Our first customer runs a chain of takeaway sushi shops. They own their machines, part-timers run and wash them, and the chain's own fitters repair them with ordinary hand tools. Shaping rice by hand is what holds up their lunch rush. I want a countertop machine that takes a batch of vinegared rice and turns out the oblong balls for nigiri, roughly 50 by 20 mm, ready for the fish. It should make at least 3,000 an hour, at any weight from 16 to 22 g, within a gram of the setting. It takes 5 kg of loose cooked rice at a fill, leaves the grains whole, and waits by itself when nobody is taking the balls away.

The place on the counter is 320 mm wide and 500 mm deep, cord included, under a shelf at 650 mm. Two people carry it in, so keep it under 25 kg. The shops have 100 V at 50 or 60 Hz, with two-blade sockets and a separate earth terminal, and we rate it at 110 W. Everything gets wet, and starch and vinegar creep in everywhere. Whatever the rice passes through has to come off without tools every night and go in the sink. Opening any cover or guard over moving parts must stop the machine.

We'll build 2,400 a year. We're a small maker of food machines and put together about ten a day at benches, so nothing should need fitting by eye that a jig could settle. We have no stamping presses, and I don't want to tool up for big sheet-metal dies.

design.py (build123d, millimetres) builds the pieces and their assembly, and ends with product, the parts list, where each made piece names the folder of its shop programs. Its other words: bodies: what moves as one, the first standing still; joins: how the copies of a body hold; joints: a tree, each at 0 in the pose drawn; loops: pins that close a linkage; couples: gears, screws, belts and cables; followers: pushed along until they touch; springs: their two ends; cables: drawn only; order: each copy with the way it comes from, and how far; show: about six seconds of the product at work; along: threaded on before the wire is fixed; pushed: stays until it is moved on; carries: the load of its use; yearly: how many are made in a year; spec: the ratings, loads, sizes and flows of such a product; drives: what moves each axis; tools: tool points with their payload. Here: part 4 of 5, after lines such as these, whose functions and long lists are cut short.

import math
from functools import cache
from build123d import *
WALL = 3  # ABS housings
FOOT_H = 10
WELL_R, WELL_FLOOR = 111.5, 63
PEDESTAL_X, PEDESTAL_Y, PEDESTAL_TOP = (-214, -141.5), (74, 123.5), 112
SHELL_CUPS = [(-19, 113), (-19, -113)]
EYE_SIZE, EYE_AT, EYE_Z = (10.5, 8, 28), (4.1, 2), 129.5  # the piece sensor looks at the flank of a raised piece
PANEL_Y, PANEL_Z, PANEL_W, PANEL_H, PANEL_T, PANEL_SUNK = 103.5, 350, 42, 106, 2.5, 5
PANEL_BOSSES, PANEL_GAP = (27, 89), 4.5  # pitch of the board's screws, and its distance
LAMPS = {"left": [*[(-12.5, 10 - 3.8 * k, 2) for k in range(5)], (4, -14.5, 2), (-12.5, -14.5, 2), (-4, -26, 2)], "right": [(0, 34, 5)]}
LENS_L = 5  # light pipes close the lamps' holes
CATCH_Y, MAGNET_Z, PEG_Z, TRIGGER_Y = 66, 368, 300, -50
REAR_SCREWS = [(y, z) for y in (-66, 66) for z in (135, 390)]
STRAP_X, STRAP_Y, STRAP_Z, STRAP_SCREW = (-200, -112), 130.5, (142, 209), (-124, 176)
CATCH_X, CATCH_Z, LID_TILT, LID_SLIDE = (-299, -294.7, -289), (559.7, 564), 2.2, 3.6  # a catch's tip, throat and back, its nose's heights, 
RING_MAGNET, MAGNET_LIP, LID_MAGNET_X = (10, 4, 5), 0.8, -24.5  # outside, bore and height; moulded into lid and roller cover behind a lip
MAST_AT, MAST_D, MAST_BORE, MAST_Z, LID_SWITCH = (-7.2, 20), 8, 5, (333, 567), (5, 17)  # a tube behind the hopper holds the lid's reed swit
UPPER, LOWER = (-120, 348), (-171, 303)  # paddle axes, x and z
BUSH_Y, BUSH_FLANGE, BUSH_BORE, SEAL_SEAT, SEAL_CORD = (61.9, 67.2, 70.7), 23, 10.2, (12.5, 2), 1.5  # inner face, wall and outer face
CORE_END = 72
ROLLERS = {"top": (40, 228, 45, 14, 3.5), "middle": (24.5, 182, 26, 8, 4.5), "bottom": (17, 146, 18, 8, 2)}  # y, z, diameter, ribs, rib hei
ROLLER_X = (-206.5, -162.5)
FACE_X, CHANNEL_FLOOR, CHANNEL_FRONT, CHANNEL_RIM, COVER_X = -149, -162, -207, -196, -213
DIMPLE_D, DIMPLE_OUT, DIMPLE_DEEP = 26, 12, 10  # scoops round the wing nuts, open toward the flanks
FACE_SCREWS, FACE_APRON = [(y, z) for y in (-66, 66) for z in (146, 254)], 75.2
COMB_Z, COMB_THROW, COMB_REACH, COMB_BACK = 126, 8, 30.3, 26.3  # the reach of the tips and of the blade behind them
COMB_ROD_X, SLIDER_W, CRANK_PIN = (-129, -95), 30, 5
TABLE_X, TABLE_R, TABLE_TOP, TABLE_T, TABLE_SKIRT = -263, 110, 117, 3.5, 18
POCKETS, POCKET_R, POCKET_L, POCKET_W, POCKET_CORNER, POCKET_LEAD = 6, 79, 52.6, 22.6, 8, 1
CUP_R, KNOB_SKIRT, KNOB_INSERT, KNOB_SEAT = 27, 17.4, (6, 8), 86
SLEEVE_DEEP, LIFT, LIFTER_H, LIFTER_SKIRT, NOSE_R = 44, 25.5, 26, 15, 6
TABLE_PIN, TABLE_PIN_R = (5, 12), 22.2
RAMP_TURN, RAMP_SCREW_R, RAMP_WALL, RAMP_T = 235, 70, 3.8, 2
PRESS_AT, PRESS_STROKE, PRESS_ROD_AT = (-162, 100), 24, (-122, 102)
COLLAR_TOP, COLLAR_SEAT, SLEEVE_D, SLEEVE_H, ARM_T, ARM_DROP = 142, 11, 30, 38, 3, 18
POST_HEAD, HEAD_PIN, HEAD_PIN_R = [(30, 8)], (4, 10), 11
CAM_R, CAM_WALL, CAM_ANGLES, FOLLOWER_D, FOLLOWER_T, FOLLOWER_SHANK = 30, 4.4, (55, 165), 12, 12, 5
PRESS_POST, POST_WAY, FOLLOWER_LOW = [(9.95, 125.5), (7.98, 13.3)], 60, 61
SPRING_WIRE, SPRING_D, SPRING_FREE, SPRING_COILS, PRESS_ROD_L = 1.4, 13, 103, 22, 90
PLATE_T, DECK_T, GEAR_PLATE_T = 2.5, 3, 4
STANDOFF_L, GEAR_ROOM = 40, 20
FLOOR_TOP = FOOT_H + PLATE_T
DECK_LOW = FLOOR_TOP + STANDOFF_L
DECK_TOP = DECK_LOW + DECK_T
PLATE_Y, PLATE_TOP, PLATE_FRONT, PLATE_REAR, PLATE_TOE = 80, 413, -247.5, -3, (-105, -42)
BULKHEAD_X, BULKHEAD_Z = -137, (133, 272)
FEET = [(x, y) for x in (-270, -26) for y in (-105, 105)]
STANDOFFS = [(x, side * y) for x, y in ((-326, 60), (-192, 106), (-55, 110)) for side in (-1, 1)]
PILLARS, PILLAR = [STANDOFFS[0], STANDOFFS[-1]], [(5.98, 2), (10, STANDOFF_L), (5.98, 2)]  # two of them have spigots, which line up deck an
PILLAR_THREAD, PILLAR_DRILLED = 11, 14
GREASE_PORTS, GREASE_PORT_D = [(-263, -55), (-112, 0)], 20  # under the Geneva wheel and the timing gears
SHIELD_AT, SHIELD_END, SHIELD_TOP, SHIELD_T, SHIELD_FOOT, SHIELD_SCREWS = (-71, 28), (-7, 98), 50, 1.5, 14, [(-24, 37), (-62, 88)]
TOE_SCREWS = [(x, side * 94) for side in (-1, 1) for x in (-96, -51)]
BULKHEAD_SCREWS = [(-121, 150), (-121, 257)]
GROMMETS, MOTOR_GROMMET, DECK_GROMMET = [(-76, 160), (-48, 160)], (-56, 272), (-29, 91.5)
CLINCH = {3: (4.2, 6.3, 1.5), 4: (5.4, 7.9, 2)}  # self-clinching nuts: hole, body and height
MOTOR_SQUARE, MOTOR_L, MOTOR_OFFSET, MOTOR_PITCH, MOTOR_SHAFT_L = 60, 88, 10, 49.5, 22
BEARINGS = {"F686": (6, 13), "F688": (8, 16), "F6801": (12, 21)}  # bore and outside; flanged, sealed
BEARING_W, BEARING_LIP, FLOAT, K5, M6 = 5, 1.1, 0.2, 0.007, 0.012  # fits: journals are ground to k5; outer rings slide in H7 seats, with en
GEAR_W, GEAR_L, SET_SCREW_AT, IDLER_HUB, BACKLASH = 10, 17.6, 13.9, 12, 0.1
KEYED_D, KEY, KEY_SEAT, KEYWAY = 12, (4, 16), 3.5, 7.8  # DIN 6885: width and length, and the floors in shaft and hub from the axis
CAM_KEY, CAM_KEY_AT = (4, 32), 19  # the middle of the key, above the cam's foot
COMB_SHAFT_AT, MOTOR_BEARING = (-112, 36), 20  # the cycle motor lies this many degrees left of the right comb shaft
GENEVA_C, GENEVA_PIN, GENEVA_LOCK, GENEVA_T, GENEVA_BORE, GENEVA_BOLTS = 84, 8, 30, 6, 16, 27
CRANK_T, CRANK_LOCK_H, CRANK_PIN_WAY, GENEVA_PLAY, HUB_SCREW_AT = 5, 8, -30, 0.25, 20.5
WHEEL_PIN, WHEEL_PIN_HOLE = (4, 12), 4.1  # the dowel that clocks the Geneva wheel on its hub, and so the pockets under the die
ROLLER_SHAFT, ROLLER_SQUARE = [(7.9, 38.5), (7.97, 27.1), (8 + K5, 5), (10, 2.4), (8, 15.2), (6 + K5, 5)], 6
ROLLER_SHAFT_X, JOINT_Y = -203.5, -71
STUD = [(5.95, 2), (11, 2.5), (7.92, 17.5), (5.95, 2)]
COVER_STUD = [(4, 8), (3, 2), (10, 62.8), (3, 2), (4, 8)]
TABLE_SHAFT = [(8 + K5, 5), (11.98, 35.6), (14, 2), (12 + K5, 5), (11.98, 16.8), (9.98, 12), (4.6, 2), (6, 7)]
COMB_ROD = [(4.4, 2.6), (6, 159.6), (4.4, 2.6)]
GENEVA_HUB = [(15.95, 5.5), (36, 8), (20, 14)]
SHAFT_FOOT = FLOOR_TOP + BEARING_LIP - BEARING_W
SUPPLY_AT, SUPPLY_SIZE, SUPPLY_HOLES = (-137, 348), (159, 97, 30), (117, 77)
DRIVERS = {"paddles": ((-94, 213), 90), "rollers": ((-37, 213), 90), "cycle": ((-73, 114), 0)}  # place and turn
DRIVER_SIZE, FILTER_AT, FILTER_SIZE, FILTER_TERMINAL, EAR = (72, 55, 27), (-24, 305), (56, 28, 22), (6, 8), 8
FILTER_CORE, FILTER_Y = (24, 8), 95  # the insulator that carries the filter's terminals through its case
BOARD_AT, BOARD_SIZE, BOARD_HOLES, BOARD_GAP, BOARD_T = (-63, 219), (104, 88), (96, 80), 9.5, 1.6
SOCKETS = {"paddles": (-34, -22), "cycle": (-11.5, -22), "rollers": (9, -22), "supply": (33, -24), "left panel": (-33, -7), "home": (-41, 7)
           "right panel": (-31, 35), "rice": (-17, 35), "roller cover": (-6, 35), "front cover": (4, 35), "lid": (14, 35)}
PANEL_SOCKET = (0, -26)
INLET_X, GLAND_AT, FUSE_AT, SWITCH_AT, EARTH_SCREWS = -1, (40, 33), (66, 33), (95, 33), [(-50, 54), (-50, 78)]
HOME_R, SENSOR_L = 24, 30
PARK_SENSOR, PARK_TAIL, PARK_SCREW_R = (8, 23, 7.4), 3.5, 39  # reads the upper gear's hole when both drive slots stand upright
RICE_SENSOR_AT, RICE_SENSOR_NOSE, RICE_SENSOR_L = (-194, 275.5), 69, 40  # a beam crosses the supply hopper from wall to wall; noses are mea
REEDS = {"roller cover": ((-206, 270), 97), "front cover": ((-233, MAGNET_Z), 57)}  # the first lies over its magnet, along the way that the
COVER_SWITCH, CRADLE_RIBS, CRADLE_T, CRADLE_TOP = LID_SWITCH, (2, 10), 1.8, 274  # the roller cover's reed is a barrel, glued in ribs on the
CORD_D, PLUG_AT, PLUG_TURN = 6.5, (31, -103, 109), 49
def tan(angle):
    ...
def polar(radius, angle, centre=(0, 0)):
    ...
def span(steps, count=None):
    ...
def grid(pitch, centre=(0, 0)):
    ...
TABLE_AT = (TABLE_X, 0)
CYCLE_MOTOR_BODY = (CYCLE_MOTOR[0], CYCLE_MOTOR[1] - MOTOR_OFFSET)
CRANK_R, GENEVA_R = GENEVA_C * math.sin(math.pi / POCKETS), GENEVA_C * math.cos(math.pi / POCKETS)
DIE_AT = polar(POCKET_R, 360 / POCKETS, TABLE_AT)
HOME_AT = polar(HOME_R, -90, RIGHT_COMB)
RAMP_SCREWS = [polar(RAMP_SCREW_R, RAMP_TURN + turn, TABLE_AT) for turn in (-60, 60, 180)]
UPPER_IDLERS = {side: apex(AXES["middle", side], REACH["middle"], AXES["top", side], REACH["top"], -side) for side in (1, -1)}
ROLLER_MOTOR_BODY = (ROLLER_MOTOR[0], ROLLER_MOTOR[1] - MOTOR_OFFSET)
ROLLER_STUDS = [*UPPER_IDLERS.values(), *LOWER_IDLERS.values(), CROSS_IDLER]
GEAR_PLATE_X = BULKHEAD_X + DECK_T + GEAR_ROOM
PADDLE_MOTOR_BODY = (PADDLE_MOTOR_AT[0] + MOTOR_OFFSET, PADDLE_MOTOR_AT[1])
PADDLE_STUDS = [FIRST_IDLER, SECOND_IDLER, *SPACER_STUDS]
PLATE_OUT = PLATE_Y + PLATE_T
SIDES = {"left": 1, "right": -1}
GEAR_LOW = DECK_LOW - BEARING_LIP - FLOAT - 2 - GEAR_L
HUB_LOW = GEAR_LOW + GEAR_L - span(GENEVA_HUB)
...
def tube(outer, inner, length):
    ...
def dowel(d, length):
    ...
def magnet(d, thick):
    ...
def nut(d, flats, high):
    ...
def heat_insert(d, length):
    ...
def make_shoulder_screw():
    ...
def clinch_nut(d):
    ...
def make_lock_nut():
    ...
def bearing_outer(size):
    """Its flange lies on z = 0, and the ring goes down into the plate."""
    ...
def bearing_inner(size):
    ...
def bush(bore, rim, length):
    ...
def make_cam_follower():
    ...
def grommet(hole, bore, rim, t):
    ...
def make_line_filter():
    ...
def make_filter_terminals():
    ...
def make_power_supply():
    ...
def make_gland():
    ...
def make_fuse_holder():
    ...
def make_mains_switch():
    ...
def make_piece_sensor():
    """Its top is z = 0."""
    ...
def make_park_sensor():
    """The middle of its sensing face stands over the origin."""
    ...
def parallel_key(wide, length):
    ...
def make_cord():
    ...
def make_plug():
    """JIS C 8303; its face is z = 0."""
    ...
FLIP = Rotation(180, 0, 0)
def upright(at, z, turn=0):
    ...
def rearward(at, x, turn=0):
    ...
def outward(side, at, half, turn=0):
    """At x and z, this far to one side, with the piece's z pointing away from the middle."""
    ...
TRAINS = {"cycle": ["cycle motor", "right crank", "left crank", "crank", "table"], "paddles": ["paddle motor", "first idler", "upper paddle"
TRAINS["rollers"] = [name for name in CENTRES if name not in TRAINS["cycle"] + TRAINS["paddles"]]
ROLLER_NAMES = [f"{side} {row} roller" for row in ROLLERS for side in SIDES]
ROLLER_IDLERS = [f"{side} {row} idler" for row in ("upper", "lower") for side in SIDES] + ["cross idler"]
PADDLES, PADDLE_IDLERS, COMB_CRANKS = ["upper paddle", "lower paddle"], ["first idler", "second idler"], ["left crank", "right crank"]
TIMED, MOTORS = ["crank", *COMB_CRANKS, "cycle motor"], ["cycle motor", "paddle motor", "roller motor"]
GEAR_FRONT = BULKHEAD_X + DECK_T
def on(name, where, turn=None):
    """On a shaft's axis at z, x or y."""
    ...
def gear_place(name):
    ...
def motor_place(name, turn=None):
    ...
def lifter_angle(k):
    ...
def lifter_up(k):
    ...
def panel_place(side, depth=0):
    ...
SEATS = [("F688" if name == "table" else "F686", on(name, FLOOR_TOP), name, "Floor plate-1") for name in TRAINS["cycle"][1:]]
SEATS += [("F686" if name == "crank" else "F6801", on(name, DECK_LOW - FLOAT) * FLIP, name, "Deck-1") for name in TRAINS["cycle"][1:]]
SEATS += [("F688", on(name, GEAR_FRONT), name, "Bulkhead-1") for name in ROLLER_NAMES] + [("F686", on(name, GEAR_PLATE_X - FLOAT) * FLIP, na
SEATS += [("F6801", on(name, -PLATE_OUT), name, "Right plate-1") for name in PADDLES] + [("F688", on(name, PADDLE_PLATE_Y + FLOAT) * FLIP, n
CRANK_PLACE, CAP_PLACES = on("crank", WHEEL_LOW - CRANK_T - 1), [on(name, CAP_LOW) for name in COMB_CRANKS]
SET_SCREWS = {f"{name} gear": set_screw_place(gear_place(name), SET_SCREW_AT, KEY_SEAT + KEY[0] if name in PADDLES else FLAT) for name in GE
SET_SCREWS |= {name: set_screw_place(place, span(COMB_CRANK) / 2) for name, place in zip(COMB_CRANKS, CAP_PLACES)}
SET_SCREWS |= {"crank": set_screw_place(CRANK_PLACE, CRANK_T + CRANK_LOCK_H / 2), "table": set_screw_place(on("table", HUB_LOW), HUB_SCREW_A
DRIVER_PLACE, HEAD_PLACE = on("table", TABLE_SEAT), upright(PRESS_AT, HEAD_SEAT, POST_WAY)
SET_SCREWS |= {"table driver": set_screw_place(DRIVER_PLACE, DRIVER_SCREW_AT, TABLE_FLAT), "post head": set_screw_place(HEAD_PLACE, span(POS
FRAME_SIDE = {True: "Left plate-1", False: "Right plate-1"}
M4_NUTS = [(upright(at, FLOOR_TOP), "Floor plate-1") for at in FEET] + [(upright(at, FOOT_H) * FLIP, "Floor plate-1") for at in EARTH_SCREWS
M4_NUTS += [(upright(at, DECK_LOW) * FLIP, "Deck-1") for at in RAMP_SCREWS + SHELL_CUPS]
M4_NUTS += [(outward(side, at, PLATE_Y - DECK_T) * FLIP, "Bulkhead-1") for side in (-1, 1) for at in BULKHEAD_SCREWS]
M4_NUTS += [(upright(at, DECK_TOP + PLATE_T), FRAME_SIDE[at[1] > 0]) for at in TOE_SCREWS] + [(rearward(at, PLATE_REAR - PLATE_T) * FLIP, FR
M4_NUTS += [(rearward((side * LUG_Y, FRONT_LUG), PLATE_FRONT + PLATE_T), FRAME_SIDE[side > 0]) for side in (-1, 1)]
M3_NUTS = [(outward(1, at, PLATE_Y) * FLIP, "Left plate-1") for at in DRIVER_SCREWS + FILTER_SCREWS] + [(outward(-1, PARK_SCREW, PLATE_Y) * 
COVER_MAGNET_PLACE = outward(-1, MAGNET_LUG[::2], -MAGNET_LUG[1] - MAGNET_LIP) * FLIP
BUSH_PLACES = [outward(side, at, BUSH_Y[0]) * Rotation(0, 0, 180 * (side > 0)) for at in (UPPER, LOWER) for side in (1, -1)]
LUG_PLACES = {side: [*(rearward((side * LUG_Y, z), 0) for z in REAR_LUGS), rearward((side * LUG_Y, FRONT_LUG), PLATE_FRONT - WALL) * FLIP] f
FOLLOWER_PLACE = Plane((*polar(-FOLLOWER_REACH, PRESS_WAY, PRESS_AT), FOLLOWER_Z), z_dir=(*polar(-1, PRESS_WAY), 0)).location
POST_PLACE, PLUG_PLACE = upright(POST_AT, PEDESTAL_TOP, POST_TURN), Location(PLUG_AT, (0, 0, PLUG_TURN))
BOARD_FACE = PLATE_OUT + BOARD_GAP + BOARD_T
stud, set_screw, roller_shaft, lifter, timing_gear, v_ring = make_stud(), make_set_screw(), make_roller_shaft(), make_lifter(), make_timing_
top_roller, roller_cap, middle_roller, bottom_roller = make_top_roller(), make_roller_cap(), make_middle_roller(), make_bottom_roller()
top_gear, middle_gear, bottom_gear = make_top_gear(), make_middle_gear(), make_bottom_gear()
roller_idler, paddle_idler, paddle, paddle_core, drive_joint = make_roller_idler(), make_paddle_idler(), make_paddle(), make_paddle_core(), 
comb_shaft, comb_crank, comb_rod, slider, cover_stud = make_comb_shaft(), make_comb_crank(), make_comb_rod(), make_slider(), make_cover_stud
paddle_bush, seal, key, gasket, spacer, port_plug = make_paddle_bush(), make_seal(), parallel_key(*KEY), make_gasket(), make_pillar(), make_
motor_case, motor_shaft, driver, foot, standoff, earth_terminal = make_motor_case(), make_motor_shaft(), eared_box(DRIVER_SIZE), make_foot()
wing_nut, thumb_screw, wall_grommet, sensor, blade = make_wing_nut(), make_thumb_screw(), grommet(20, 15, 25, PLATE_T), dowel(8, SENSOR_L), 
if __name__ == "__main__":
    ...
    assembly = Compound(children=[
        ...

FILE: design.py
        make_drip_liner(),  # Drip liner-1
        make_supply_hopper(),  # Supply hopper-1
        make_retainer(),  # Retainer-1
        make_lock_wire(),  # Lock wire-1
        *[on(name, CORE_END, 90) * paddle_core for name in PADDLES],  # Paddle core
        *[on(name, CORE_END, 90) * paddle for name in PADDLES],  # Paddle
        *[place * paddle_bush for place in BUSH_PLACES],  # Paddle bush
        *[on(name, JOINT_Y) * drive_joint for name in PADDLES],  # Drive joint
        *[gear_place(name) * timing_gear for name in TIMED],  # Timing gear
        gear_place("upper paddle") * make_upper_gear(),  # Upper gear-1
        gear_place("lower paddle") * make_lower_gear(),  # Lower gear-1
        gear_place("paddle motor") * make_paddle_pinion(),  # Paddle pinion-1
        *[on(name, PADDLE_PLATE_Y + STUD[1][1] + 0.1) * FLIP * paddle_idler for name in PADDLE_IDLERS],  # Paddle idler
        *[rearward(at, GEAR_FRONT - STUD[0][1]) * stud for at in ROLLER_STUDS],  # Roller stud
        *[outward(-1, at, STUD[0][1] - PADDLE_PLATE_Y) * FLIP * stud for at in PADDLE_STUDS],  # Paddle stud
        make_channel_plate(),  # Channel plate-1
        make_roller_cover(),  # Roller cover-1
        make_channel_wall(),  # Channel wall-1
        *[rearward(at, BULKHEAD_X + span(COVER_STUD, 2)) * FLIP * cover_stud for at in UPPER_IDLERS.values()],  # Cover stud
        *[on(name, ROLLER_SHAFT_X) * roller_shaft for name in ROLLER_NAMES],  # Roller shaft
        *[on(f"{side} top roller", ROLLER_X[1]) * top_roller for side in SIDES],  # Top roller
        *[on(f"{side} top roller", ROLLER_X[1]) * roller_cap for side in SIDES],  # Roller cap
        *[on(f"{side} middle roller", ROLLER_X[1]) * middle_roller for side in SIDES],  # Middle roller
        *[on(f"{side} bottom roller", ROLLER_X[1]) * bottom_roller for side in SIDES],  # Bottom roller
        *[on(f"{side} top roller", ROLLER_SHAFT_X + span(ROLLER_SHAFT, 4)) * top_gear for side in SIDES],  # Top gear
        *[on(f"{side} middle roller", ROLLER_SHAFT_X + span(ROLLER_SHAFT, 4)) * middle_gear for side in SIDES],  # Middle gear
        *[on(f"{side} bottom roller", ROLLER_SHAFT_X + span(ROLLER_SHAFT, 4)) * bottom_gear for side in SIDES],  # Bottom gear
        *[on(name, GEAR_FRONT + STUD[1][1] + 0.1) * roller_idler for name in ROLLER_IDLERS],  # Roller idler
        gear_place("roller motor") * make_roller_pinion(),  # Roller pinion-1
        *[on(name, SHAFT_FOOT) * comb_shaft for name in COMB_CRANKS],  # Comb shaft
        *[place * comb_crank for place in CAP_PLACES],  # Comb crank
        *[outward(-1, (x, COMB_Z), -span(COMB_ROD) / 2) * comb_rod for x in COMB_ROD_X],  # Comb rod
        *[Pos(COMB_SHAFT_AT[0], y, COMB_Z) * slider for _, y in COMB_PIN_AT.values()],  # Slider
        Pos(0, COMB_PIN_AT["left"][1], COMB_Z) * make_comb(),  # Comb-1
        Pos(0, COMB_PIN_AT["right"][1], COMB_Z) * FLIP * make_lower_comb(),  # Lower comb-1
        on("crank", SHAFT_FOOT) * make_crank_shaft(),  # Crank shaft-1
        CRANK_PLACE * make_geneva_crank(),  # Geneva crank-1
        on("table", WHEEL_LOW) * make_geneva_wheel(),  # Geneva wheel-1
        on("table", HUB_LOW) * make_geneva_hub(),  # Geneva hub-1
        on("table", SHAFT_FOOT) * make_table_shaft(),  # Table shaft-1
        DRIVER_PLACE * make_table_driver(),  # Table driver-1
        on("table", TABLE_TOP) * make_table(),  # Table-1
        on("table", TABLE_TOP) * make_table_knob(),  # Table knob-1
        *[upright(polar(POCKET_R, lifter_angle(k), TABLE_AT), TABLE_TOP - LIFT + lifter_up(k), lifter_angle(k)) * lifter for k in range(POCKETS)],  # Lifter
        upright(TABLE_AT, WELL_FLOOR, RAMP_TURN) * make_ramp(),  # Ramp-1
        on("left crank", CAM_LOW) * make_press_cam(),  # Press cam-1
        upright(PRESS_AT, FOLLOWER_Z) * make_follower_arm(),  # Follower arm-1
        upright(PRESS_AT, POST_FOOT, POST_WAY) * make_press_post(),  # Press post-1
        HEAD_PLACE * make_sleeve(),  # Sleeve-1
        HEAD_PLACE * make_post_head(),  # Post head-1
        make_die_arm(),  # Die arm-1
        upright(DIE_AT, DIE_TOP, 360 / POCKETS) * make_die(),  # Die-1
        upright(PRESS_ROD_AT, SPRING_SEAT) * tube(SPRING_D, SPRING_D - 2 * SPRING_WIRE, SPRING_L),  # Press spring-1
        upright(PRESS_ROD_AT, DECK_TOP) * make_shoulder_screw(),  # Spring rod-1
        upright(PRESS_ROD_AT, DECK_LOW) * FLIP * make_lock_nut(),  # Rod nut-1
        FOLLOWER_PLACE * make_cam_follower(),  # Cam follower-1
        upright(PRESS_AT, FOLLOWER_Z, POST_WAY) * Location((-10, 0, 0), (0, 90, 0)) * tube(3, 1.8, 20),  # Cross pin-1
        upright(PRESS_AT, DECK_TOP) * bush(10, 18, 7),  # Deck bush-1
        upright(PRESS_AT, COLLAR_TOP) * bush(10, 18, COLLAR_SEAT + 1),  # Collar bush-1
        upright(PRESS_ROD_AT, SPRING_SEAT - 1) * bush(8, 15, 9.5),  # Rod bush-1
        CRANK_PLACE * upright(polar(CRANK_R, CRANK_PIN_WAY), 0) * dowel(GENEVA_PIN + M6, 12),  # Geneva pin-1
        *[upright(at, CAP_LOW) * dowel(CRANK_PIN + M6, 20) for at in COMB_PIN_AT.values()],  # Crank pin
        *[DRIVER_PLACE * Pos(*at) * dowel(TABLE_PIN[0] + M6, TABLE_PIN[1]) for at in TABLE_PINS],  # Table pin
        HEAD_PLACE * Pos(*HEAD_PIN_AT, 1) * dowel(HEAD_PIN[0] + M6, HEAD_PIN[1]),  # Head pin-1
        on("table", HUB_LOW) * Pos(*WHEEL_PIN_AT, span(GENEVA_HUB, 2) - WHEEL_PIN[1]) * dowel(WHEEL_PIN[0] + M6, WHEEL_PIN[1]),  # Wheel pin-1
        *[place * bearing_outer(size) for size, place, *_ in SEATS if size == "F686"],  # F686 outer
        *[place * bearing_inner(size) for size, place, *_ in SEATS if size == "F686"],  # F686 inner
        *[place * bearing_outer(size) for size, place, *_ in SEATS if size == "F688"],  # F688 outer
        *[place * bearing_inner(size) for size, place, *_ in SEATS if size == "F688"],  # F688 inner
        *[place * bearing_outer(size) for size, place, *_ in SEATS if size == "F6801"],  # F6801 outer
        *[place * bearing_inner(size) for size, place, *_ in SEATS if size == "F6801"],  # F6801 inner
        *[on(name, FACE_X) * v_ring for name in ROLLER_NAMES],  # V-ring
        *[place * Pos(0, 0, SEAL_SEAT[1] / 2) * seal for place in BUSH_PLACES],  # Paddle seal
        *[on(name, JOINT_Y) * Location((KEY_SEAT, 0, KEY_MIDDLE), (0, 90, 0)) * key for name in PADDLES],  # Key
        on("left crank", SHAFT_FOOT) * Location((KEY_SEAT, 0, CAM_KEY_MIDDLE), (0, 90, 0)) * parallel_key(*CAM_KEY),  # Cam key-1
        *[motor_place(name, turn) * motor_case for name, turn in zip(MOTORS, (90, 180))],  # Motor
        *[motor_place(name) * motor_shaft for name in MOTORS[:2]],  # Motor shaft
        motor_place("roller motor", 90) * motor_case,  # Roller motor-1
        motor_place("roller motor") * motor_shaft,  # Roller motor shaft-1
        *[outward(1, at, PLATE_OUT, turn) * driver for at, turn in DRIVERS.values()],  # Driver
        outward(1, SUPPLY_AT, PLATE_OUT) * make_power_supply(),  # Power supply-1
        outward(1, FILTER_AT, PLATE_OUT, 90) * make_line_filter(),  # Line filter-1
        Pos(FILTER_AT[0], FILTER_Y, FILTER_FOOT) * make_filter_terminals(),  # Filter terminals-1
        rearward(GLAND_AT, INLET_X) * make_gland(),  # Gland-1
        rearward(FUSE_AT, INLET_X) * make_fuse_holder(),  # Fuse holder-1
        *[rearward(at, INLET_X - PLATE_T) * FLIP * nut(12, 18, 6) for at in (GLAND_AT, FUSE_AT)],  # Inlet nut
        rearward(SWITCH_AT, INLET_X) * make_mains_switch(),  # Mains switch-1
        *[upright(at, FLOOR_TOP) * earth_terminal for at in EARTH_SCREWS],  # Earth terminal
        make_cord(),  # Mains cord-1
        PLUG_PLACE * make_plug(),  # Plug-1
        *[PLUG_PLACE * Pos(x, 0, 0) * blade for x in (-6.35, 6.35)],  # Plug blade
        upright(HOME_AT, GEAR_LOW + GEAR_W + 2) * sensor,  # Home sensor-1
        outward(-1, RICE_SENSOR_AT, RICE_SENSOR_NOSE) * dowel(8, RICE_SENSOR_L),  # Rice sensor-1
        outward(1, RICE_SENSOR_AT, RICE_SENSOR_NOSE) * dowel(8, RICE_SENSOR_L),  # Rice emitter-1
        outward(-1, polar(HOME_R, 90, UPPER), PLATE_OUT, 90) * make_park_sensor(),  # Park sensor-1
        Pos(*LID_SWITCH_AT) * dowel(*LID_SWITCH),  # Lid switch-1
        rearward(COVER_SWITCH_AT[1:], COVER_SWITCH_AT[0]) * dowel(*COVER_SWITCH),  # Cover switch-1
        outward(-1, *REEDS["front cover"]) * sensor,  # Reed switch-1
        *[place * nut(8, 13, 4) for place in [upright(HOME_AT, DECK_TOP), *(outward(-1, at, PLATE_OUT) for at in SENSOR_HOLES), outward(1, RICE_SENSOR_AT, PLATE_OUT)]],  # Sensor nut
        POST_PLACE * upright(EYE_AT, EYE_TOP - PEDESTAL_TOP) * make_piece_sensor(),  # Piece sensor-1
        *[rearward((y, MAGNET_Z), PLATE_FRONT) * FLIP * magnet(10, 3) for y in (-CATCH_Y, CATCH_Y)],  # Catch magnet
        outward(-1, REEDS["front cover"][0], -TRIGGER_Y) * magnet(6, 3),  # Trigger magnet-1
        COVER_MAGNET_PLACE * tube(*RING_MAGNET),  # Cover magnet-1
        Pos(*LID_MAGNET_AT) * tube(*RING_MAGNET),  # Lid magnet-1
        *[panel_place(1, PANEL_T) * Pos(u, v) * FLIP * dowel(d - 0.05, LENS_L) for u, v, d in LAMPS["left"]],  # Lamp lens
        *[panel_place(-1, PANEL_T) * Pos(u, v) * FLIP * dowel(d - 0.05, LENS_L) for u, v, d in LAMPS["right"]],  # Power lens
        *[outward(side, at, PLATE_OUT) * wall_grommet for side, at in [(-1, at) for at in GROMMETS] + [(1, at) for at in (*GROMMETS, MOTOR_GROMMET)]],  # Grommet
        upright(DECK_GROMMET, DECK_TOP) * grommet(20, 12, 24, DECK_T),  # Deck grommet-1
        *[upright(at, FOOT_H) * foot for at in FEET],  # Foot
        *[upright(at, FLOOR_TOP) * standoff for at in STANDOFFS if at not in PILLARS],  # Standoff
        *[upright(at, FOOT_H) * FLIP * port_plug for at in GREASE_PORTS],  # Port plug
        *[outward(-1, at, PLATE_Y) * tube(CLINCH[3][0], 3, PLATE_T + BOARD_GAP) for at in grid(BOARD_HOLES, BOARD_AT)],  # Board standoff
        *[place * clinch_nut(4) for place, _ in M4_NUTS],  # M4 clinch nut
        *[place * clinch_nut(3) for place, _ in M3_NUTS],  # M3 clinch nut
        outward(1, STRAP_SCREW, STRAP_Y) * heat_insert(4, 6),  # Insert-1
        on("table", KNOB_SEAT) * FLIP * heat_insert(*KNOB_INSERT),  # Knob insert-1
        *[place * thumb_screw for place in (upright(PRESS_AT, ARM_LOW + ARM_T), outward(1, STRAP_SCREW, STRAP_Y + WALL))],  # Thumb screw
        *[rearward(at, COVER_X + DIMPLE_DEEP, 90) * FLIP * wing_nut for at in UPPER_IDLERS.values()],  # Wing nut
        *[place * set_screw for place in SET_SCREWS.values()],  # Set screw
        *[upright(at, FOOT_H - 2.8) * FLIP * pan_screw(4, 8) for at in FEET],  # Foot screw
        *[upright(at, FOOT_H) * FLIP * pan_screw(4, 10) for at in STANDOFFS],  # Floor screw
        *[upright(at, DECK_TOP) * pan_screw(4, 10) for at in STANDOFFS],  # Deck screw
        *[upright(at, FLOOR_TOP + 0.75) * tube(8, 4.3, 0.5) for at in EARTH_SCREWS],  # Toothed washer
        *[upright(at, FLOOR_TOP + 1.25) * pan_screw(4, 6) for at in EARTH_SCREWS],  # Earth screw
        *[upright(at, FLOOR_TOP + SHIELD_T) * pan_screw(4, 6) for at in SHIELD_SCREWS],  # Shield screw
        outward(-1, PARK_SCREW, PLATE_OUT + PARK_TAIL) * pan_screw(3, 8),  # Park screw-1
        *[on("table", WHEEL_LOW) * upright(at, 0) * FLIP * pan_screw(4, 12) for at in HUB_BOLTS],  # Wheel screw
        *[upright(at, DECK_LOW) * FLIP * pan_screw(4, 10) for at in motor_screws(CYCLE_MOTOR_BODY)],  # Cycle motor screw
        *[rearward(at, GEAR_PLATE_X) * FLIP * pan_screw(4, 10) for at in motor_screws(ROLLER_MOTOR_BODY)],  # Roller motor screw
        *[outward(-1, at, PLATE_OUT) * pan_screw(4, 10) for at in motor_screws(PADDLE_MOTOR_BODY)],  # Paddle motor screw
        *[upright(at, WELL_FLOOR + RAMP_T) * pan_screw(4, 16) for at in RAMP_SCREWS],  # Ramp screw
        *[upright(at, DECK_TOP + WALL) * pan_screw(4, 8) for at in SHELL_CUPS],  # Shell screw
        *[upright(at, DECK_LOW) * FLIP * pan_screw(4, 8) for at in TOE_SCREWS],  # Toe screw
        *[outward(side, at, PLATE_OUT) * pan_screw(4, 8) for side in (-1, 1) for at in BULKHEAD_SCREWS],  # Bulkhead screw
        *[rearward(at, BULKHEAD_X) * FLIP * pan_screw(4, 10) for at in ROLLER_STUDS[2:]],  # Front stud screw
        *[rearward(at, GEAR_PLATE_X + GEAR_PLATE_T) * pan_screw(4, 10) for at in ROLLER_STUDS[:4]],  # Rear stud screw
        *[outward(-1, at, PLATE_Y) * FLIP * pan_screw(4, 10) for at in PADDLE_STUDS],  # Inner stud screw
        *[outward(-1, at, DECK_T - PADDLE_PLATE_Y) * pan_screw(4, 10) for at in PADDLE_STUDS],  # Outer stud screw
        *[rearward(at, 0) * pan_screw(4, 8) for at in REAR_SCREWS],  # Rear screw
        *[outward(1, at, PLATE_OUT + 2) * pan_screw(3, 6) for at in DRIVER_SCREWS + FILTER_SCREWS],  # Ear screw
        *[outward(1, at, PLATE_Y) * FLIP * pan_screw(3, 6) for at in grid(SUPPLY_HOLES, SUPPLY_AT)],  # Supply screw
        *[outward(-1, at, BOARD_FACE) * pan_screw(3, 6) for at in grid(BOARD_HOLES, BOARD_AT)],  # Board screw
        *[rearward(at, GEAR_FRONT) * pan_screw(2.9, 9.5) for at in FACE_SCREWS],  # Face screw
        *[place * pan_screw(4, 8) for places in LUG_PLACES.values() for place in places],  # Cover screw
        *[panel_place(side, -PANEL_GAP - BOARD_T) * Pos(*at) * FLIP * pan_screw(2.2, 6.5) for side in (-1, 1) for at in grid(PANEL_BOSSES)],  # Panel screw
        *[upright(at, DIE_TOP + ARM_T) * pan_screw(3.5, 13) for at in DIE_SCREW_AT],  # Die screw
    ])


# ---------------------------------------------------------------- product
IVORY, WHITE, STEEL, BRIGHT = "#e4e2d4 plastic", "#eceeec plastic", "zinc steel", "stainless steel"

UP, DOWN, FRONT, REAR, LEFT, RIGHT = [0, 0, 1], [0, 0, -1], [-1, 0, 0], [1, 0, 0], [0, 1, 0], [0, -1, 0]
SLOW, FAST = {"rated": 3, "peak": 5, "speed": 360}, {"rated": 1.8, "peak": 3, "speed": 600}  # gearboxes 50:1 and 30:1
FEED_WINDOW, FEED_TURN = (40, 186), 177  # the rollers feed while the combs are open: the cycle motor's angles, and the roller motor's turn for 20 g


def copies(name, count, first=1):
    return [f"{name}-{k}" for k in range(first, first + count)]


def thread(male, d, z0, z1, at=(0, 0), pitch=None):
    return {"male": male, "d": d, "pitch": pitch or {3: 0.5, 4: 0.7, 6: 1, 8: 1, 12: 1.5}[d], "from": [*at, z0], "to": [*at, z1]}


def made(material, finish, *names, **more):
    return {name: {"folder": name.lower().replace(" ", "_"), "material": material, "finish": finish, **more} for name in names}


def bought(what, material, finish, grams, *threads, **more):
    return {"bought": what, "material": material, "finish": finish, "grams": grams, **({"threads": list(threads)} if threads else {}), **more}


def standard(what, *names):
    return {name: {"bought": what} for name in names}


MOTOR = "brushless DC gear motor 24 V 25 W with Hall sensors, 60 square, gearbox 50:1, 60 rpm, 3 N m"
FAST_MOTOR = "brushless DC gear motor 24 V 25 W with Hall sensors, 60 square, gearbox 30:1, 100 rpm, 1.8 N m"
MOTOR_THREADS = [thread(False, 4, 0, -9, at) for at in motor_screws((-MOTOR_OFFSET, 0))]
BUSH = "mild steel strip with sintered bronze and PTFE lining"
FILTER, RING = "mains line filter 250 V 3 A, metal case with terminal block", "ring magnet 10 x 4 x 5, magnetised along, neodymium"
CORD = "mains cord 3 x 0.75 with moulded two-blade plug and earth lead, 125 V 7 A"
PIECES = {
    **made("ABS", IVORY, "Base front", "Sensor post", "Front cover", "Face cover", "Guard", "Drip liner"),
    **made("ABS V0", IVORY, "Base shell", "Right cover", "Left cover", "Rear cover"),
    **made("ABS", "#9a9ea2 plastic", "Left panel", "Right panel"),
    **made("silicone", "#d8c02c plastic", "Left keys", "Right key"),
    **made("acrylic", "#3a3038 plastic", "Display window"),
    **made("aluminium 5052-H32", "aluminium", "Nameplate", "Follower arm"),
    **made("PP", IVORY, "Lid", "Hopper", "Retainer", "Channel plate", "Roller cover", "Channel wall"),
    **made("PP", "clear", "Supply hopper"),  # a clarified grade, which the rice sensor's beam passes
    **made("foam", "black rubber", "Gasket"),  # closed-cell EPDM with adhesive on one side
    **made("HDPE", WHITE, "Table", "Table knob", "Lifter", "Die", "Top roller", "Roller cap", "Middle roller", "Bottom roller"),
    **made("acetal (POM)", WHITE, "Paddle", "Paddle bush", "Slider", "Comb", "Lower comb", "Ramp", "Press cam", "Sleeve"),
    **made("galvanised steel DX51D", STEEL, "Floor plate", "Deck", "Left plate", "Right plate", "Bulkhead", "Roller gear plate", "Paddle gear plate", "Mains shield"),
    **made("steel C45", "blackened steel", "Timing gear", "Upper gear", "Lower gear", "Paddle pinion", "Roller pinion", "Geneva crank", "Geneva wheel"),
    **made("free-cutting steel 11SMnPb30", "blackened steel", "Geneva hub", "Crank shaft", "Comb shaft", "Comb crank"),
    **made("free-cutting steel 11SMnPb30", "blackened steel", "Roller stud", "Paddle stud", folder="stud", threads=[thread(False, 4, 0, span(STUD))]),
    **made("free-cutting steel 11SMnPb30", "blackened steel", "Pillar", threads=[thread(False, 4, 0, PILLAR_THREAD), thread(False, 4, span(PILLAR), span(PILLAR) - PILLAR_THREAD)]),
    **made("sintered steel", "steel", "Roller idler", "Paddle idler", "Top gear", "Middle gear", "Bottom gear"),
    **made("stainless steel 303", BRIGHT, "Paddle core", "Drive joint", "Roller shaft", "Comb rod", "Table driver", "Press post", "Post head"),
    **made("stainless steel 303", BRIGHT, "Table shaft", threads=[thread(True, KNOB_INSERT[0], span(TABLE_SHAFT), span(TABLE_SHAFT, 7))]),
    **made("stainless steel 303", BRIGHT, "Cover stud", threads=[thread(True, 4, 0, span(COVER_STUD, 1)), thread(True, 4, span(COVER_STUD, 4), span(COVER_STUD))]),
    **made("stainless steel 304", BRIGHT, "Die arm", "Lock wire", "Mast"),
    **made("spring steel", "steel", "Press spring"),
    **made("FR4", "#1d6b38 plastic", "Main board", "Left board", "Right board"),
    **{f"{size} {ring}": bought(f"flanged ball bearing {size}-2RS, {bore} x {outside} x {BEARING_W}", "stainless steel", BRIGHT, round(share * (outside**2 - bore**2) / 45, 1))
       for size, (bore, outside) in BEARINGS.items() for ring, share in (("outer", 0.7), ("inner", 0.3))},
    "Motor": bought(MOTOR, "aluminium", "dark grey paint", 985, *MOTOR_THREADS),
    "Motor shaft": bought(MOTOR, "steel", "steel", 13),
    "Roller motor": bought(FAST_MOTOR, "aluminium", "dark grey paint", 985, *MOTOR_THREADS),
    "Roller motor shaft": bought(FAST_MOTOR, "steel", "steel", 13),
    "Driver": bought("brushless motor driver 24 V 30 W, 3 A peak, with adjustable current limit, speed and run/brake inputs and pulse output", "aluminium", "dark grey paint", 100),
    "Power supply": bought("enclosed power supply 24 V 150 W, 6.5 A, 159 x 97 x 30", "aluminium", "aluminium", 480, *[thread(False, 3, 0, 4.5, at) for at in grid(SUPPLY_HOLES)]),
    "Line filter": bought(FILTER, "steel", STEEL, 55),
    "Filter terminals": bought(FILTER, "PA66", "black plastic", 10),
    "Fuse holder": bought("panel fuse holder M12 with fuse 5 x 20, T 3.15 A 250 V", "PA66", "black plastic", 7, thread(True, 12, 0, -11)),
    "Mains switch": bought("rectangular rocker switch 21 x 24, cut-out 19.2 x 22, 2-pole, 6 A 250 V", "PA66", "black plastic", 6.5),
    "Earth terminal": bought("crimp ring terminal M4, 1.5 mm2", "copper", "tin", 0.7),
    "Toothed washer": bought("toothed lock washer DIN 6797 A 4.3, M4", "spring steel", STEEL, 0.15),
    "Mains cord": bought(CORD, "rubber", "#45484a plastic", 55),
    "Plug": bought(CORD, "PVC", "#45484a plastic", 12),
    "Plug blade": bought(CORD, "brass", "steel", 1.3),
    "Home sensor": bought("inductive proximity sensor M8 x 30, 24 V NPN, 2 mm", "brass", "chrome", 12, thread(True, 8, 0, SENSOR_L)),
    "Park sensor": bought("flat inductive proximity sensor 8 x 23 x 7.4, top sensing, 24 V NPN, 2.5 mm", "PBT", "black plastic", 3),
    **{name: bought(f"through-beam photoelectric {half} M8 x 40, infrared, 24 V{output}, range 2 m", "stainless steel", BRIGHT, 12, thread(True, 8, 0, RICE_SENSOR_L))
       for name, half, output in (("Rice sensor", "receiver", " NPN"), ("Rice emitter", "emitter", ""))},
    "Lid switch": bought("barrel reed switch 5 x 17, normally open, 100 V 0.5 A", "PBT", "black plastic", 1),
    "Cover switch": bought("barrel reed switch 5 x 17, normally open, closes at 1.5 to 2.5 mT, 100 V 0.5 A", "PBT", "black plastic", 1),
    "Reed switch": bought("reed proximity switch M8 x 30, normally open, 100 V 0.5 A", "PA66", "black plastic", 5, thread(True, 8, 0, SENSOR_L)),
    "Piece sensor": bought("miniature diffuse photoelectric sensor 24 V NPN, 50 mm", "PBT", "black plastic", 5),
    "Spring rod": bought("shoulder screw 8 x 90, M6, ISO 7379", "steel", "blackened steel", 43, thread(True, 6, 0, -11)),
    "Cam follower": bought("cam follower CF4, roller 12 x 8 on an M4 stud", "steel", "steel", 7.5, thread(True, 4, -FOLLOWER_SHANK, -11)),
    "Key": bought("parallel key DIN6885 A 4 x 4 x 16, steel C45", "steel C45", "steel", 1.9),
    "Cam key": bought("parallel key DIN6885 A 4 x 4 x 32, steel C45", "steel C45", "steel", 3.9),
    "Knob insert": bought("knurled heat-set insert M6 x 8, stainless", "stainless steel 303", BRIGHT, 0.7, thread(False, KNOB_INSERT[0], 0, -KNOB_INSERT[1])),
    "Port plug": bought("hole plug 20 mm, flat head 24, panel 0.8 to 3.2", "PA66", "black plastic", 1.3),
    "Cross pin": bought("slotted spring pin ISO 8752 3 x 20", "spring steel", "steel", 0.7),
    "Geneva pin": bought("hardened dowel pin 8 m6 x 12", "hardened steel", "steel", 4.7),
    "Crank pin": bought("hardened dowel pin ISO 8734 5 x 20", "hardened steel", "steel", 3),
    "Deck bush": bought("flanged composite bush 10 x 12 x 7, flange 18", BUSH, "tin", 2.9),
    "Collar bush": bought("flanged composite bush 10 x 12 x 12, flange 18", BUSH, "tin", 4.2),
    "Rod bush": bought("flanged composite bush 8 x 10 x 9.5, flange 15", BUSH, "tin", 2.8),
    "Lamp lens": bought("light pipe 2 x 5, flush", "polycarbonate", "clear", 0.02),
    "Power lens": bought("light pipe 5 x 5, flush", "polycarbonate", "clear", 0.12),
    "V-ring": bought("V-ring seal for an 8 mm shaft, NBR", "rubber NBR", "black rubber", 0.4),
    "Grommet": bought("rubber grommet for a 20 mm hole, 20 x 15, 2.5 mm panel", "rubber", "black rubber", 2.1, flexible=True),
    "Deck grommet": bought("rubber grommet for a 20 mm hole, 20 x 12, 3 mm panel", "rubber", "black rubber", 2.4, flexible=True),
    "Foot": bought("rubber foot 20 x 10 with moulded-in washer, screw hole M4, 9 kg", "rubber", "black rubber", 3.4),
    "Standoff": bought("hexagon standoff M4 x 40, female-female, 7 across flats, steel", "steel", STEEL, 12, thread(False, 4, 0, 10), thread(False, 4, STANDOFF_L, STANDOFF_L - 10)),
    "Thumb screw": bought("knurled thumb screw M4 x 10, low, head 16 x 3.5", "stainless steel 303", BRIGHT, 6.1, thread(True, 4, 0, -10)),
    "Wing nut": {"bought": "DIN315 M4", "finish": BRIGHT},
    "Cover magnet": bought("ring magnet 10 x 4 x 5, magnetised across, one pole marked, neodymium", "neodymium", "blackened steel", 2.5),  # its poles face front and rear
    "Lid magnet": bought(RING, "neodymium", "chrome", 2.5),
    **standard("MAGNET 10x3", "Catch magnet"), **standard("MAGNET 6x3", "Trigger magnet"), **standard("GLAND M12", "Gland"), **standard("INSERT M4x6", "Insert"),
    **standard("CLINCH M4", "M4 clinch nut"), **standard("CLINCH M3", "M3 clinch nut"), **standard("STANDOFF M3x12", "Board standoff"),
    **standard("ISO2338 5x12", "Table pin"), **standard("ISO2338 4x10", "Head pin"), **standard("ISO2338 4x12", "Wheel pin"), **standard("ISO7040 M6", "Rod nut"),
    **standard("ORING 10x1.5", "Paddle seal"),
    **standard("ISO4035 M12x1.5", "Inlet nut"), **standard("ISO4035 M8x1", "Sensor nut"),
    **standard("ISO4026 M4x5", "Set screw"),  # set, wheel, motor and stud screws and the cam follower go in with thread locker
    **standard("ISO7045 M4x6", "Earth screw", "Shield screw"), **standard("ISO7045 M4x12", "Wheel screw"), **standard("ISO7045 M4x16", "Ramp screw"),
    **standard("ISO7045 M4x8", "Foot screw", "Shell screw", "Toe screw", "Bulkhead screw", "Rear screw", "Cover screw"),
    **standard("ISO7045 M4x10", "Floor screw", "Deck screw", "Cycle motor screw", "Roller motor screw", "Paddle motor screw", "Front stud screw", "Rear stud screw", "Inner stud screw", "Outer stud screw"),
    **standard("ISO7045 M3x6", "Ear screw", "Board screw", "Supply screw"), **standard("ISO7045 M3x8", "Park screw"),
    **standard("TAPPING 2.9x9.5", "Face screw"), **standard("TAPPING 2.2x6.5", "Panel screw"), **standard("TAPPING 3.5x13", "Die screw"),
}

# What sits on each axis
SET_SCREW = dict(zip(SET_SCREWS, copies("Set screw", len(SET_SCREWS))))
RINGS = [[f"{size} {ring}-{sum(other[0] == size for other in SEATS[:k + 1])}" for ring in ("outer", "inner")] for k, (size, *_) in enumerate(SEATS)]
UNITS = dict(zip(MOTORS, [["Motor-1", "Motor shaft-1"], ["Motor-2", "Motor shaft-2"], ["Roller motor-1", "Roller motor shaft-1"]]))
CLINCHED = [*zip(copies("M4 clinch nut", len(M4_NUTS)), M4_NUTS), *zip(copies("M3 clinch nut", len(M3_NUTS)), M3_NUTS)]
LENSES = {"Left": copies("Lamp lens", len(LAMPS["left"])), "Right": ["Power lens-1"]}
SHAFT = {"crank": "Crank shaft-1", "table": "Table shaft-1", **dict(zip(COMB_CRANKS, copies("Comb shaft", 2))), **dict(zip(PADDLES, copies("Drive joint", 2))),
         **dict(zip(ROLLER_NAMES, copies("Roller shaft", 6))), **{name: shaft for name, (_, shaft) in UNITS.items()}}
GEAR = {"upper paddle": "Upper gear-1", "lower paddle": "Lower gear-1", "paddle motor": "Paddle pinion-1", "roller motor": "Roller pinion-1", **dict(zip(TIMED, copies("Timing gear", 4))),
        **dict(zip(PADDLE_IDLERS, copies("Paddle idler", 2))), **dict(zip(ROLLER_IDLERS, copies("Roller idler", 5))),
        **dict(zip(ROLLER_NAMES, [name for row in ROLLERS for name in copies(f"{row.title()} gear", 2)]))}
ROLLER_COPIES = [name for row in ROLLERS for name in copies(f"{row.title()} roller", 2)]
COMBS = {"left": "Comb-1", "right": "Lower comb-1"}
BODIES = {"frame": ["Floor plate-1"], "lid": ["Lid-1", "Lid magnet-1"]}
for name in CENTRES:
    BODIES[name] = [part for part in (SHAFT.get(name), GEAR.get(name), SET_SCREW.get(name), SET_SCREW.get(f"{name} gear")) if part]
    BODIES[name] += [inner for (_, inner), (_, _, shaft, _) in zip(RINGS, SEATS) if shaft == name]
for k, name in enumerate(ROLLER_NAMES):
    BODIES[name] += [ROLLER_COPIES[k], f"V-ring-{k + 1}"]
for k, side in enumerate(SIDES, 1):
    BODIES[PADDLES[k - 1]] += [f"Paddle-{k}", f"Paddle core-{k}", f"Key-{k}"]
    BODIES[f"{side} crank"] += [f"Comb crank-{k}", f"Crank pin-{k}"]
    BODIES[f"{side} top roller"] += [f"Roller cap-{k}"]
    BODIES[f"{side} comb"] = [f"Slider-{k}", COMBS[side]]
BODIES["left crank"] += ["Press cam-1", "Cam key-1"]
BODIES["crank"] += ["Geneva crank-1", "Geneva pin-1"]
BODIES["table"] += ["Geneva hub-1", "Geneva wheel-1", "Wheel pin-1", "Table driver-1", SET_SCREW["table driver"], "Table-1", "Table knob-1", "Knob insert-1", *copies("Table pin", 2), *copies("Wheel screw", 3)]
BODIES["press"] = ["Press post-1", "Follower arm-1", "Cross pin-1", "Cam follower-1", "Rod bush-1", "Sleeve-1", "Post head-1", "Head pin-1", SET_SCREW["post head"],
                   "Die arm-1", "Die-1", "Thumb screw-1", *copies("Die screw", 2)]
BODIES |= {f"lifter {k}": [f"Lifter-{k}"] for k in range(1, POCKETS + 1)}

JOINS = [[inner, SHAFT[shaft], "press"] for (_, inner), (_, _, shaft, _) in zip(RINGS, SEATS)]
JOINS += [[f"V-ring-{k}", f"Roller shaft-{k}", "press"] for k in range(1, 7)]  # stretched onto their shafts
JOINS += [[name, plate, "press"] for name, (_, plate) in CLINCHED] + [[name, "Right plate-1", "press"] for name in copies("Board standoff", 4)]  # clinched
JOINS += [[lens, f"{name} panel-1", "glue"] for name, lenses in LENSES.items() for lens in lenses] + [[pin, "Table driver-1", "press"] for pin in copies("Table pin", 2)]
JOINS += [["Insert-1", "Left cover-1", "press"], ["Knob insert-1", "Table knob-1", "press"]]  # melted in
JOINS += [["Drip liner-1", plate, "glue"] for plate in FRAME_SIDE.values()]  # a bead of silicone along each lip
JOINS += [[f"Roller cap-{k}", f"Top roller-{k}", "weld"] for k in (1, 2)]
JOINS += [pair for k in (1, 2) for pair in ([f"Paddle-{k}", f"Paddle core-{k}", "overmould"], [f"Crank pin-{k}", f"Comb crank-{k}", "press"], [f"Catch magnet-{k}", "Front cover-1", "glue"])]
JOINS += [[grommet_copy, "Right plate-1" if k < 2 else "Left plate-1", "snap"] for k, grommet_copy in enumerate(copies("Grommet", 5))]
JOINS += [
    ["Geneva pin-1", "Geneva crank-1", "press"], ["Cross pin-1", "Follower arm-1", "press"], ["Cross pin-1", "Press post-1", "press"], ["Deck bush-1", "Deck-1", "press"],
    ["Rod bush-1", "Follower arm-1", "press"], ["Head pin-1", "Post head-1", "press"], ["Wheel pin-1", "Geneva hub-1", "press"], ["Trigger magnet-1", "Front cover-1", "glue"],
    ["Collar bush-1", "Base shell-1", "glue"], ["Deck grommet-1", "Deck-1", "snap"], ["Mains switch-1", "Floor plate-1", "snap"],
    ["Mains cord-1", "Gland-1", "clamp"], ["Sensor post-1", "Base shell-1", "glue"],
    ["Piece sensor-1", "Sensor post-1", "glue"],  # bedded in silicone, which also shuts the slot round it
    ["Left panel-1", "Left cover-1", "glue"], ["Right panel-1", "Right cover-1", "glue"], ["Display window-1", "Left panel-1", "glue"], ["Nameplate-1", "Front cover-1", "glue"],
    ["Roller cover-1", "Cover magnet-1", "overmould"], ["Catch magnet-1", "Right plate-1", "magnet"], ["Catch magnet-2", "Left plate-1", "magnet"],
    ["Base front-1", "Base shell-1", "rests"], ["Supply hopper-1", "Left plate-1", "rests"], ["Supply hopper-1", "Right plate-1", "rests"],
    ["Retainer-1", "Supply hopper-1", "rests"], ["Lock wire-1", "Retainer-1", "rests"], ["Hopper-1", "Retainer-1", "rests"],
    ["Lid-1", "Lid magnet-1", "overmould"], ["Lid switch-1", "Mast-1", "glue"], ["Mast-1", "Rear cover-1", "glue"], ["Cover switch-1", "Right cover-1", "glue"],
    ["Channel wall-1", "Roller cover-1", "weld"], ["Gasket-1", "Left plate-1", "glue"], ["Gasket-2", "Right plate-1", "glue"],
    ["Port plug-1", "Floor plate-1", "snap"], ["Port plug-2", "Floor plate-1", "snap"],
]


def hinge(name):
    (u, v), train = CENTRES[name], next(train for train, names in TRAINS.items() if name in names)
    at, axis = {"cycle": ([u, v, DECK_LOW], UP), "rollers": ([GEAR_FRONT + GEAR_W / 2, u, v], FRONT), "paddles": ([u, -PLATE_OUT, v], LEFT)}[train]
    return {"name": name, "type": "hinge", "on": "frame", "moves": name, "at": at, "axis": axis}


def slide(name, at, axis, low, high, carrier="frame", **more):
    return {"name": name, "type": "slide", "on": carrier, "moves": name, "at": at, "axis": axis, "range": [low, high], **more}


JOINTS = [hinge(name) for name in CENTRES] + [slide("press", [*PRESS_AT, COLLAR_TOP], UP, -PRESS_STROKE, 0)]
JOINTS += [slide(f"{name} comb", [COMB_SHAFT_AT[0], y, COMB_Z], LEFT, *(SIDES[name] * COMB_SHAFT_AT[1] + throw - y for throw in (-COMB_THROW, COMB_THROW))) for name, (_, y) in COMB_PIN_AT.items()]
JOINTS += [slide(f"lifter {k + 1}", [*polar(POCKET_R, lifter_angle(k), TABLE_AT), TABLE_TOP - LIFT], UP, -lifter_up(k), LIFT - lifter_up(k), "table", comes_out=True) for k in range(POCKETS)]
JOINTS += [{"name": "lid", "type": "hinge", "on": "frame", "moves": "lid", "at": LID_PIVOT, "axis": RIGHT, "range": [0, LID_TILT], "slack": True, "holds_by": "hand"}]  # it hooks under the catches
DRIVEN = [("cycle motor", "right crank"), ("right crank", "left crank"), ("left crank", "crank"), *zip(TRAINS["paddles"], TRAINS["paddles"][1:]), *[(a, b) for a, b, _ in MESHES if a in TRAINS["rollers"]]]


def wire(d, finish, *corners):
    """A cable along straight runs, with bends of three diameters' radius and a little more."""
    corners = [Vector(corner) for corner in corners]
    ways = [(b - a).normalized() for a, b in zip(corners, corners[1:])]
    through = [(corners[0], ways[0])]
    for corner, before, after in zip(corners[1:], ways, ways[1:]):
        back = 3.1 * d * tan(before.get_angle(after) / 2)
        through += [(corner - before * back, before), (corner + after * back, after)]
    through.append((corners[-1], ways[-1]))
    return {"d": d, "finish": finish, "through": [["frame", [round(v, 2) for v in point], [round(v, 3) for v in way]] for point, way in through]}


def socket(name, out):
    """From a socket of the main board straight out to y = -out."""
    x, z = BOARD_AT[0] + SOCKETS[name][0], BOARD_AT[1] + SOCKETS[name][1]
    return (x, -BOARD_FACE, z), (x, -out, z)


def panel_socket(side):
    return [(panel_place(side, -PANEL_GAP - BOARD_T - out) * Pos(*PANEL_SOCKET)).position for out in (14, 0)]


def to_sensor(at, nose, length=SENSOR_L):
    return (at[0], -120, at[1]), (at[0], -nose - length, at[1])


def crossing(k, dx, dz, right, left):
    """Through a pair of grommets from the right side to the left."""
    x, z = GROMMETS[k]
    return (x + dx, -right, z + dz), (x + dx, left, z + dz)


GREY, BLACK, BROWN, BLUE, GREEN = "grey rubber", "black rubber", "#6b4226 plastic", "#2a55a8 plastic", "#2f8a3c plastic"
CABLES = [
    wire(2.2, BROWN, (-12, 41.5, 33), (-44, 41.5, 33), (-44, 66, 30), (-31, 66, 30)),
    wire(2.2, BROWN, (-31, 66, 36), (-40, 66, 36), (-40, 89.5, 33), (-21, 89.5, 33)),
    wire(2.2, BLUE, (-12, 38.5, 34), (-22, 38.5, 34), (-44, 38.5, 41), (-44, 100.5, 33), (-21, 100.5, 33)),
    wire(2.2, GREEN, (-12, 40, 31), (-20, 40, 31), (-22, 54, 14.4), (EARTH_SCREWS[0][0] + 17, 54, 14.4)),
    wire(2.2, GREEN, (EARTH_SCREWS[1][0] + 17, 78, 14.4), (-24, 78, 14.4), (-29, 84, 36), (-29, 88, 47), (-29, 88, 100), (-20, 88, 136), (-20, 119, 168), (-24, 119, 256), (-24, 101, 272), (-24, 101, FILTER_FOOT)),
    *[wire(2.2, colour, (-21, 95 + side * 5.5, 40), (-30, 93 + side * 1.5, 40), (-30, 93 + side * 1.5, 145), (-33 + side * 1.5, 114, 172), (x, 114, 246), (x, y, 264), (x, y, FILTER_FOOT - FILTER_TERMINAL[1]))
      for side, colour, (x, y) in zip((-1, 1), (BROWN, BLUE), FILTER_TERMINALS)],
    wire(5, BLACK, (-24, FILTER_Y, 325), (-24, FILTER_Y, 372), (-57.5, FILTER_Y, 372)),
    wire(5, BLACK, *socket("supply", 118), *crossing(1, 3.4, 2, 118, 118), (-66, 118, 320), (-66, 96.5, 320)),
    wire(5, GREY, *socket("paddles", 118), *crossing(0, -3.4, 2, 118, 101), (-79.4, 101, 185)),
    wire(5, GREY, *socket("cycle", 118), *crossing(0, 0, -3.9, 118, 101), (-76, 101, 141.5)),
    wire(5, GREY, *socket("rollers", 118), *crossing(1, -3.4, 2, 118, 101), (-51.4, 101, 185)),
    wire(5, BLACK, (-48, 7.4, 128), (-48, 30, 128), (-48, 52, 156.1), (-48, 101, 156.1), (-52, 101, 141.5)),
    wire(5, BLACK, (-53, 30.5, 261.8), (-53, 38, 269.3), (-53, 101, 269.3), (-53, 101, 241)),
    wire(5, BLACK, (-40, 8, 304), (-40, 30, 304), (-59, 62, 274.7), (-59, 101, 274.7), (-78, 101, 256), (-78, 101, 241)),
    wire(4, GREY, *socket("left panel", 112), *crossing(0, 3.4, 2, 112, 118), (-110, 118, 324), (-214, 118, 324), *panel_socket(1)),
    wire(3, GREY, *socket("right panel", 115), (-112, -115, 324), (-212, -115, 324), *panel_socket(-1)),
    wire(3, BLACK, *socket("rice", 120), (-110, -120, 275.5), *to_sensor(RICE_SENSOR_AT, RICE_SENSOR_NOSE, RICE_SENSOR_L)),
    wire(3, BLACK, *socket("rice", 115), *crossing(0, 4.6, -2.2, 115, 122), *[(x, y, RICE_SENSOR_AT[1]) for x, y in ((-110, 122), (RICE_SENSOR_AT[0], 122), (RICE_SENSOR_AT[0], RICE_SENSOR_NOSE + RICE_SENSOR_L))]),
    wire(3, BLACK, *socket("roller cover", 120), (-100, -120, 292), (-228, -120, 292), (-228, *COVER_SWITCH_AT[1:]), COVER_SWITCH_AT),
    wire(3, BLACK, *socket("front cover", 120), (-59, -120, 368), *to_sensor(*REEDS["front cover"])),
    wire(3, BLACK, *socket("lid", 123), *crossing(1, 0, -3.9, 123, -50), (-22, -30, 156), (*MAST_AT, 190), LID_SWITCH_AT),
    wire(3, BLACK, *socket("park", 111), (UPPER[0], -111, 403), (UPPER[0], -PLATE_OUT - 2, 403), (UPPER[0], -PLATE_OUT - 2, UPPER[1] + HOME_R + PARK_SENSOR[1] - PARK_SENSOR[0] / 2)),
    wire(3, BLACK, *socket("home", 112), (-118, -112, 205), (-118, -112, 86), (HOME_AT[0], HOME_AT[1], 86), (*HOME_AT, GEAR_LOW + GEAR_W + 2 + SENSOR_L)),
    wire(3, BLACK, *socket("piece", 112), (-126, -112, 215), (-126, -110, 84), *[(POST_PLACE * Pos(*EYE_AT, z - PEDESTAL_TOP)).position for z in (84, EYE_TOP - EYE_SIZE[2])]),
    wire(2.2, GREEN, (PLUG_AT[0] - 3, PLUG_AT[1] - 5, PLUG_AT[2] - 22), (25.5, -112, 66), (28, -116, 35), (26, -117, 12), (22, -112, 7)),
]


def put(way, travel, *names):
    return {"put": list(names), "from": [round(v, 4) for v in way], "travel": travel}


def group(name, first, way, travel, *steps):
    """Builds a group aside on its first piece, and puts it in."""
    return [{"group": name, "steps": [{"put": first}, *steps]}, put(way, travel, f"@{name}")]


def bearing(name, plate, way, travel=8):
    """Pressed onto its shaft on the bench, by the inner ring."""
    return next(put(way, travel, *rings) for rings, (_, _, shaft, holder) in zip(RINGS, SEATS) if (shaft, holder) == (name, plate))


def spindle(name, lead, *steps):
    """An upright shaft with its wheels and both bearings; the upper one slides over a relieved length."""
    return {"group": f"{name} spindle", "steps": [{"put": [SHAFT[name]]}, *steps, bearing(name, "Floor plate-1", DOWN), bearing(name, "Deck-1", UP, lead)]}


def tighten(name):
    return put(Plane(SET_SCREWS[name]).z_dir, 12, SET_SCREW[name])


def clinch(plate):
    return [put(Plane(place).z_dir, 4, name) for name, (place, holder) in CLINCHED if holder == plate]


def motor(name, way):
    return put(way, 30, *UNITS[f"{name} motor"])


def side_cover(name, side, *steps):
    out, first, screws = panel_plane(side).z_dir, 1 + (side > 0) * 4, copies("Cover screw", 3, 1 + (side > 0) * 3)
    window = [put(out, 8, *LENSES[name], *["Display window-1"] * (side > 0))]
    keys = [put(-out, 10, "Left keys-1" if side > 0 else "Right key-1"), put(-out, 10, f"{name} board-1"), put(-out, 10, *copies("Panel screw", 4, first))]
    return [*group(f"{name} side cover", [f"{name} cover-1"], [0, side, 0], 80, *steps, *group(f"{name} keypad", [f"{name} panel-1"], out, 30, *window, *keys)),
            put(REAR, 12, *screws[:2]), put(FRONT, 12, screws[2])]


def paddle_ends(k):
    return [put(way, 18, f"{name}-{n}") for way, n in ((LEFT, 2 * k - 1), (RIGHT, 2 * k)) for name in ("Paddle seal", "Paddle bush")]


GEARBOX = [
    *clinch("Bulkhead-1"), put(REAR, 10, *copies("Roller stud", 5)), put(FRONT, 14, *copies("Front stud screw", 3)), put(FRONT, 14, *copies("Cover stud", 2)),
    *[step for name in ROLLER_NAMES for step in group(f"{name} spindle", [SHAFT[name]], REAR, 100, bearing(name, "Bulkhead-1", FRONT, 75), put(REAR, 25, GEAR[name]), bearing(name, "Roller gear plate-1", REAR))],
    put(REAR, 25, *copies("Roller idler", 5)),
    *group("roller drive", ["Roller gear plate-1"], REAR, 30, motor("roller", REAR), put(FRONT, 14, *copies("Roller motor screw", 4)),
           put(FRONT, 25, "Roller pinion-1"), tighten("roller motor gear")),
    put(REAR, 14, *copies("Rear stud screw", 4)),
]
RIGHT_SIDE = [
    *clinch("Right plate-1"), put(LEFT, 14, *copies("Board standoff", 4)),
    motor("paddle", LEFT), put(RIGHT, 14, *copies("Paddle motor screw", 4)), put(RIGHT, 10, "Park sensor-1"), put(RIGHT, 12, "Park screw-1"),
    *[step for k, name in enumerate(PADDLES, 1) for step in group(f"{name} spindle", [SHAFT[name]], RIGHT, 20, bearing(name, "Right plate-1", RIGHT, 30), put(Plane(on(name, JOINT_Y)).x_dir, 5, f"Key-{k}"),
                                                                  put(RIGHT, 25, GEAR[name]), tighten(f"{name} gear"), bearing(name, "Paddle gear plate-1", RIGHT))],
    put(RIGHT, 25, "Paddle pinion-1"), tighten("paddle motor gear"),
    put(RIGHT, 25, *copies("Paddle idler", 2)), put(RIGHT, 30, *copies("Paddle stud", 4)), put(LEFT, 14, *copies("Inner stud screw", 4)),
    put(RIGHT, 10, "Paddle gear plate-1"), put(RIGHT, 14, *copies("Outer stud screw", 4)),
    put(RIGHT, 55, "Rice sensor-1", "Reed switch-1"), put(RIGHT, 30, *copies("Sensor nut", 2, 2)), put(RIGHT, 8, *copies("Grommet", 2)), put(UP, 5, "Gasket-2"),
    put(RIGHT, 10, "Main board-1"), put(RIGHT, 10, *copies("Board screw", 4)),
]
LEFT_SIDE = [
    *clinch("Left plate-1"), put(LEFT, 8, *copies("Grommet", 3, 3)), put(UP, 5, "Gasket-1"), put(LEFT, 10, "Line filter-1", "Filter terminals-1"),
    put(LEFT, 25, "Power supply-1", *copies("Driver", 3)), put(LEFT, 30, *copies("Ear screw", 8)), put(RIGHT, 10, *copies("Supply screw", 4)),
    put(LEFT, 55, "Rice emitter-1"), put(LEFT, 30, "Sensor nut-4"),
]
ORDER = [
    {"put": ["Floor plate-1"]}, *clinch("Floor plate-1"), put(DOWN, 10, *copies("Foot", 4)),
    put(DOWN, 20, *copies("Foot screw", 4)), put(REAR, 35, "Gland-1", "Fuse holder-1", "Mains switch-1"), put(FRONT, 30, *copies("Inlet nut", 2)),
    *[put(UP, 10, *copies(name, 2)) for name in ("Earth terminal", "Toothed washer", "Earth screw")], put(RIGHT, 30, "Mains shield-1"), put(UP, 45, *copies("Shield screw", 2)), put(DOWN, 12, *copies("Port plug", 2)),
    spindle("crank", 8, put(DOWN, 25, "Geneva crank-1"), tighten("crank"), put(UP, 15, "Geneva pin-1"), put(UP, 30, GEAR["crank"]), tighten("crank gear")), put(UP, 10, "@crank spindle"),
    spindle("table", 50, *group("hub with pin", ["Geneva hub-1"], DOWN, 45, put(DOWN, 15, "Wheel pin-1")), tighten("table"),
            put(DOWN, 25, "Geneva wheel-1"), put(DOWN, 20, *copies("Wheel screw", 3))),
    {"put": ["@table spindle"], "path": [[0, 0, BEARING_W - BEARING_LIP + 0.2], [*(round(v, 2) for v in polar(-45, GENEVA_WAY + STEP_PAST)), 0], [0, 0, 40]]},
    *[step for name in COMB_CRANKS for step in (spindle(name, 75, put(DOWN, 45, GEAR[name]), tighten(f"{name} gear")), put(UP, 40, f"@{name} spindle"))],
    put(UP, 10, *copies("Standoff", 4), *copies("Pillar", 2)), put(DOWN, 14, *copies("Floor screw", 6)),
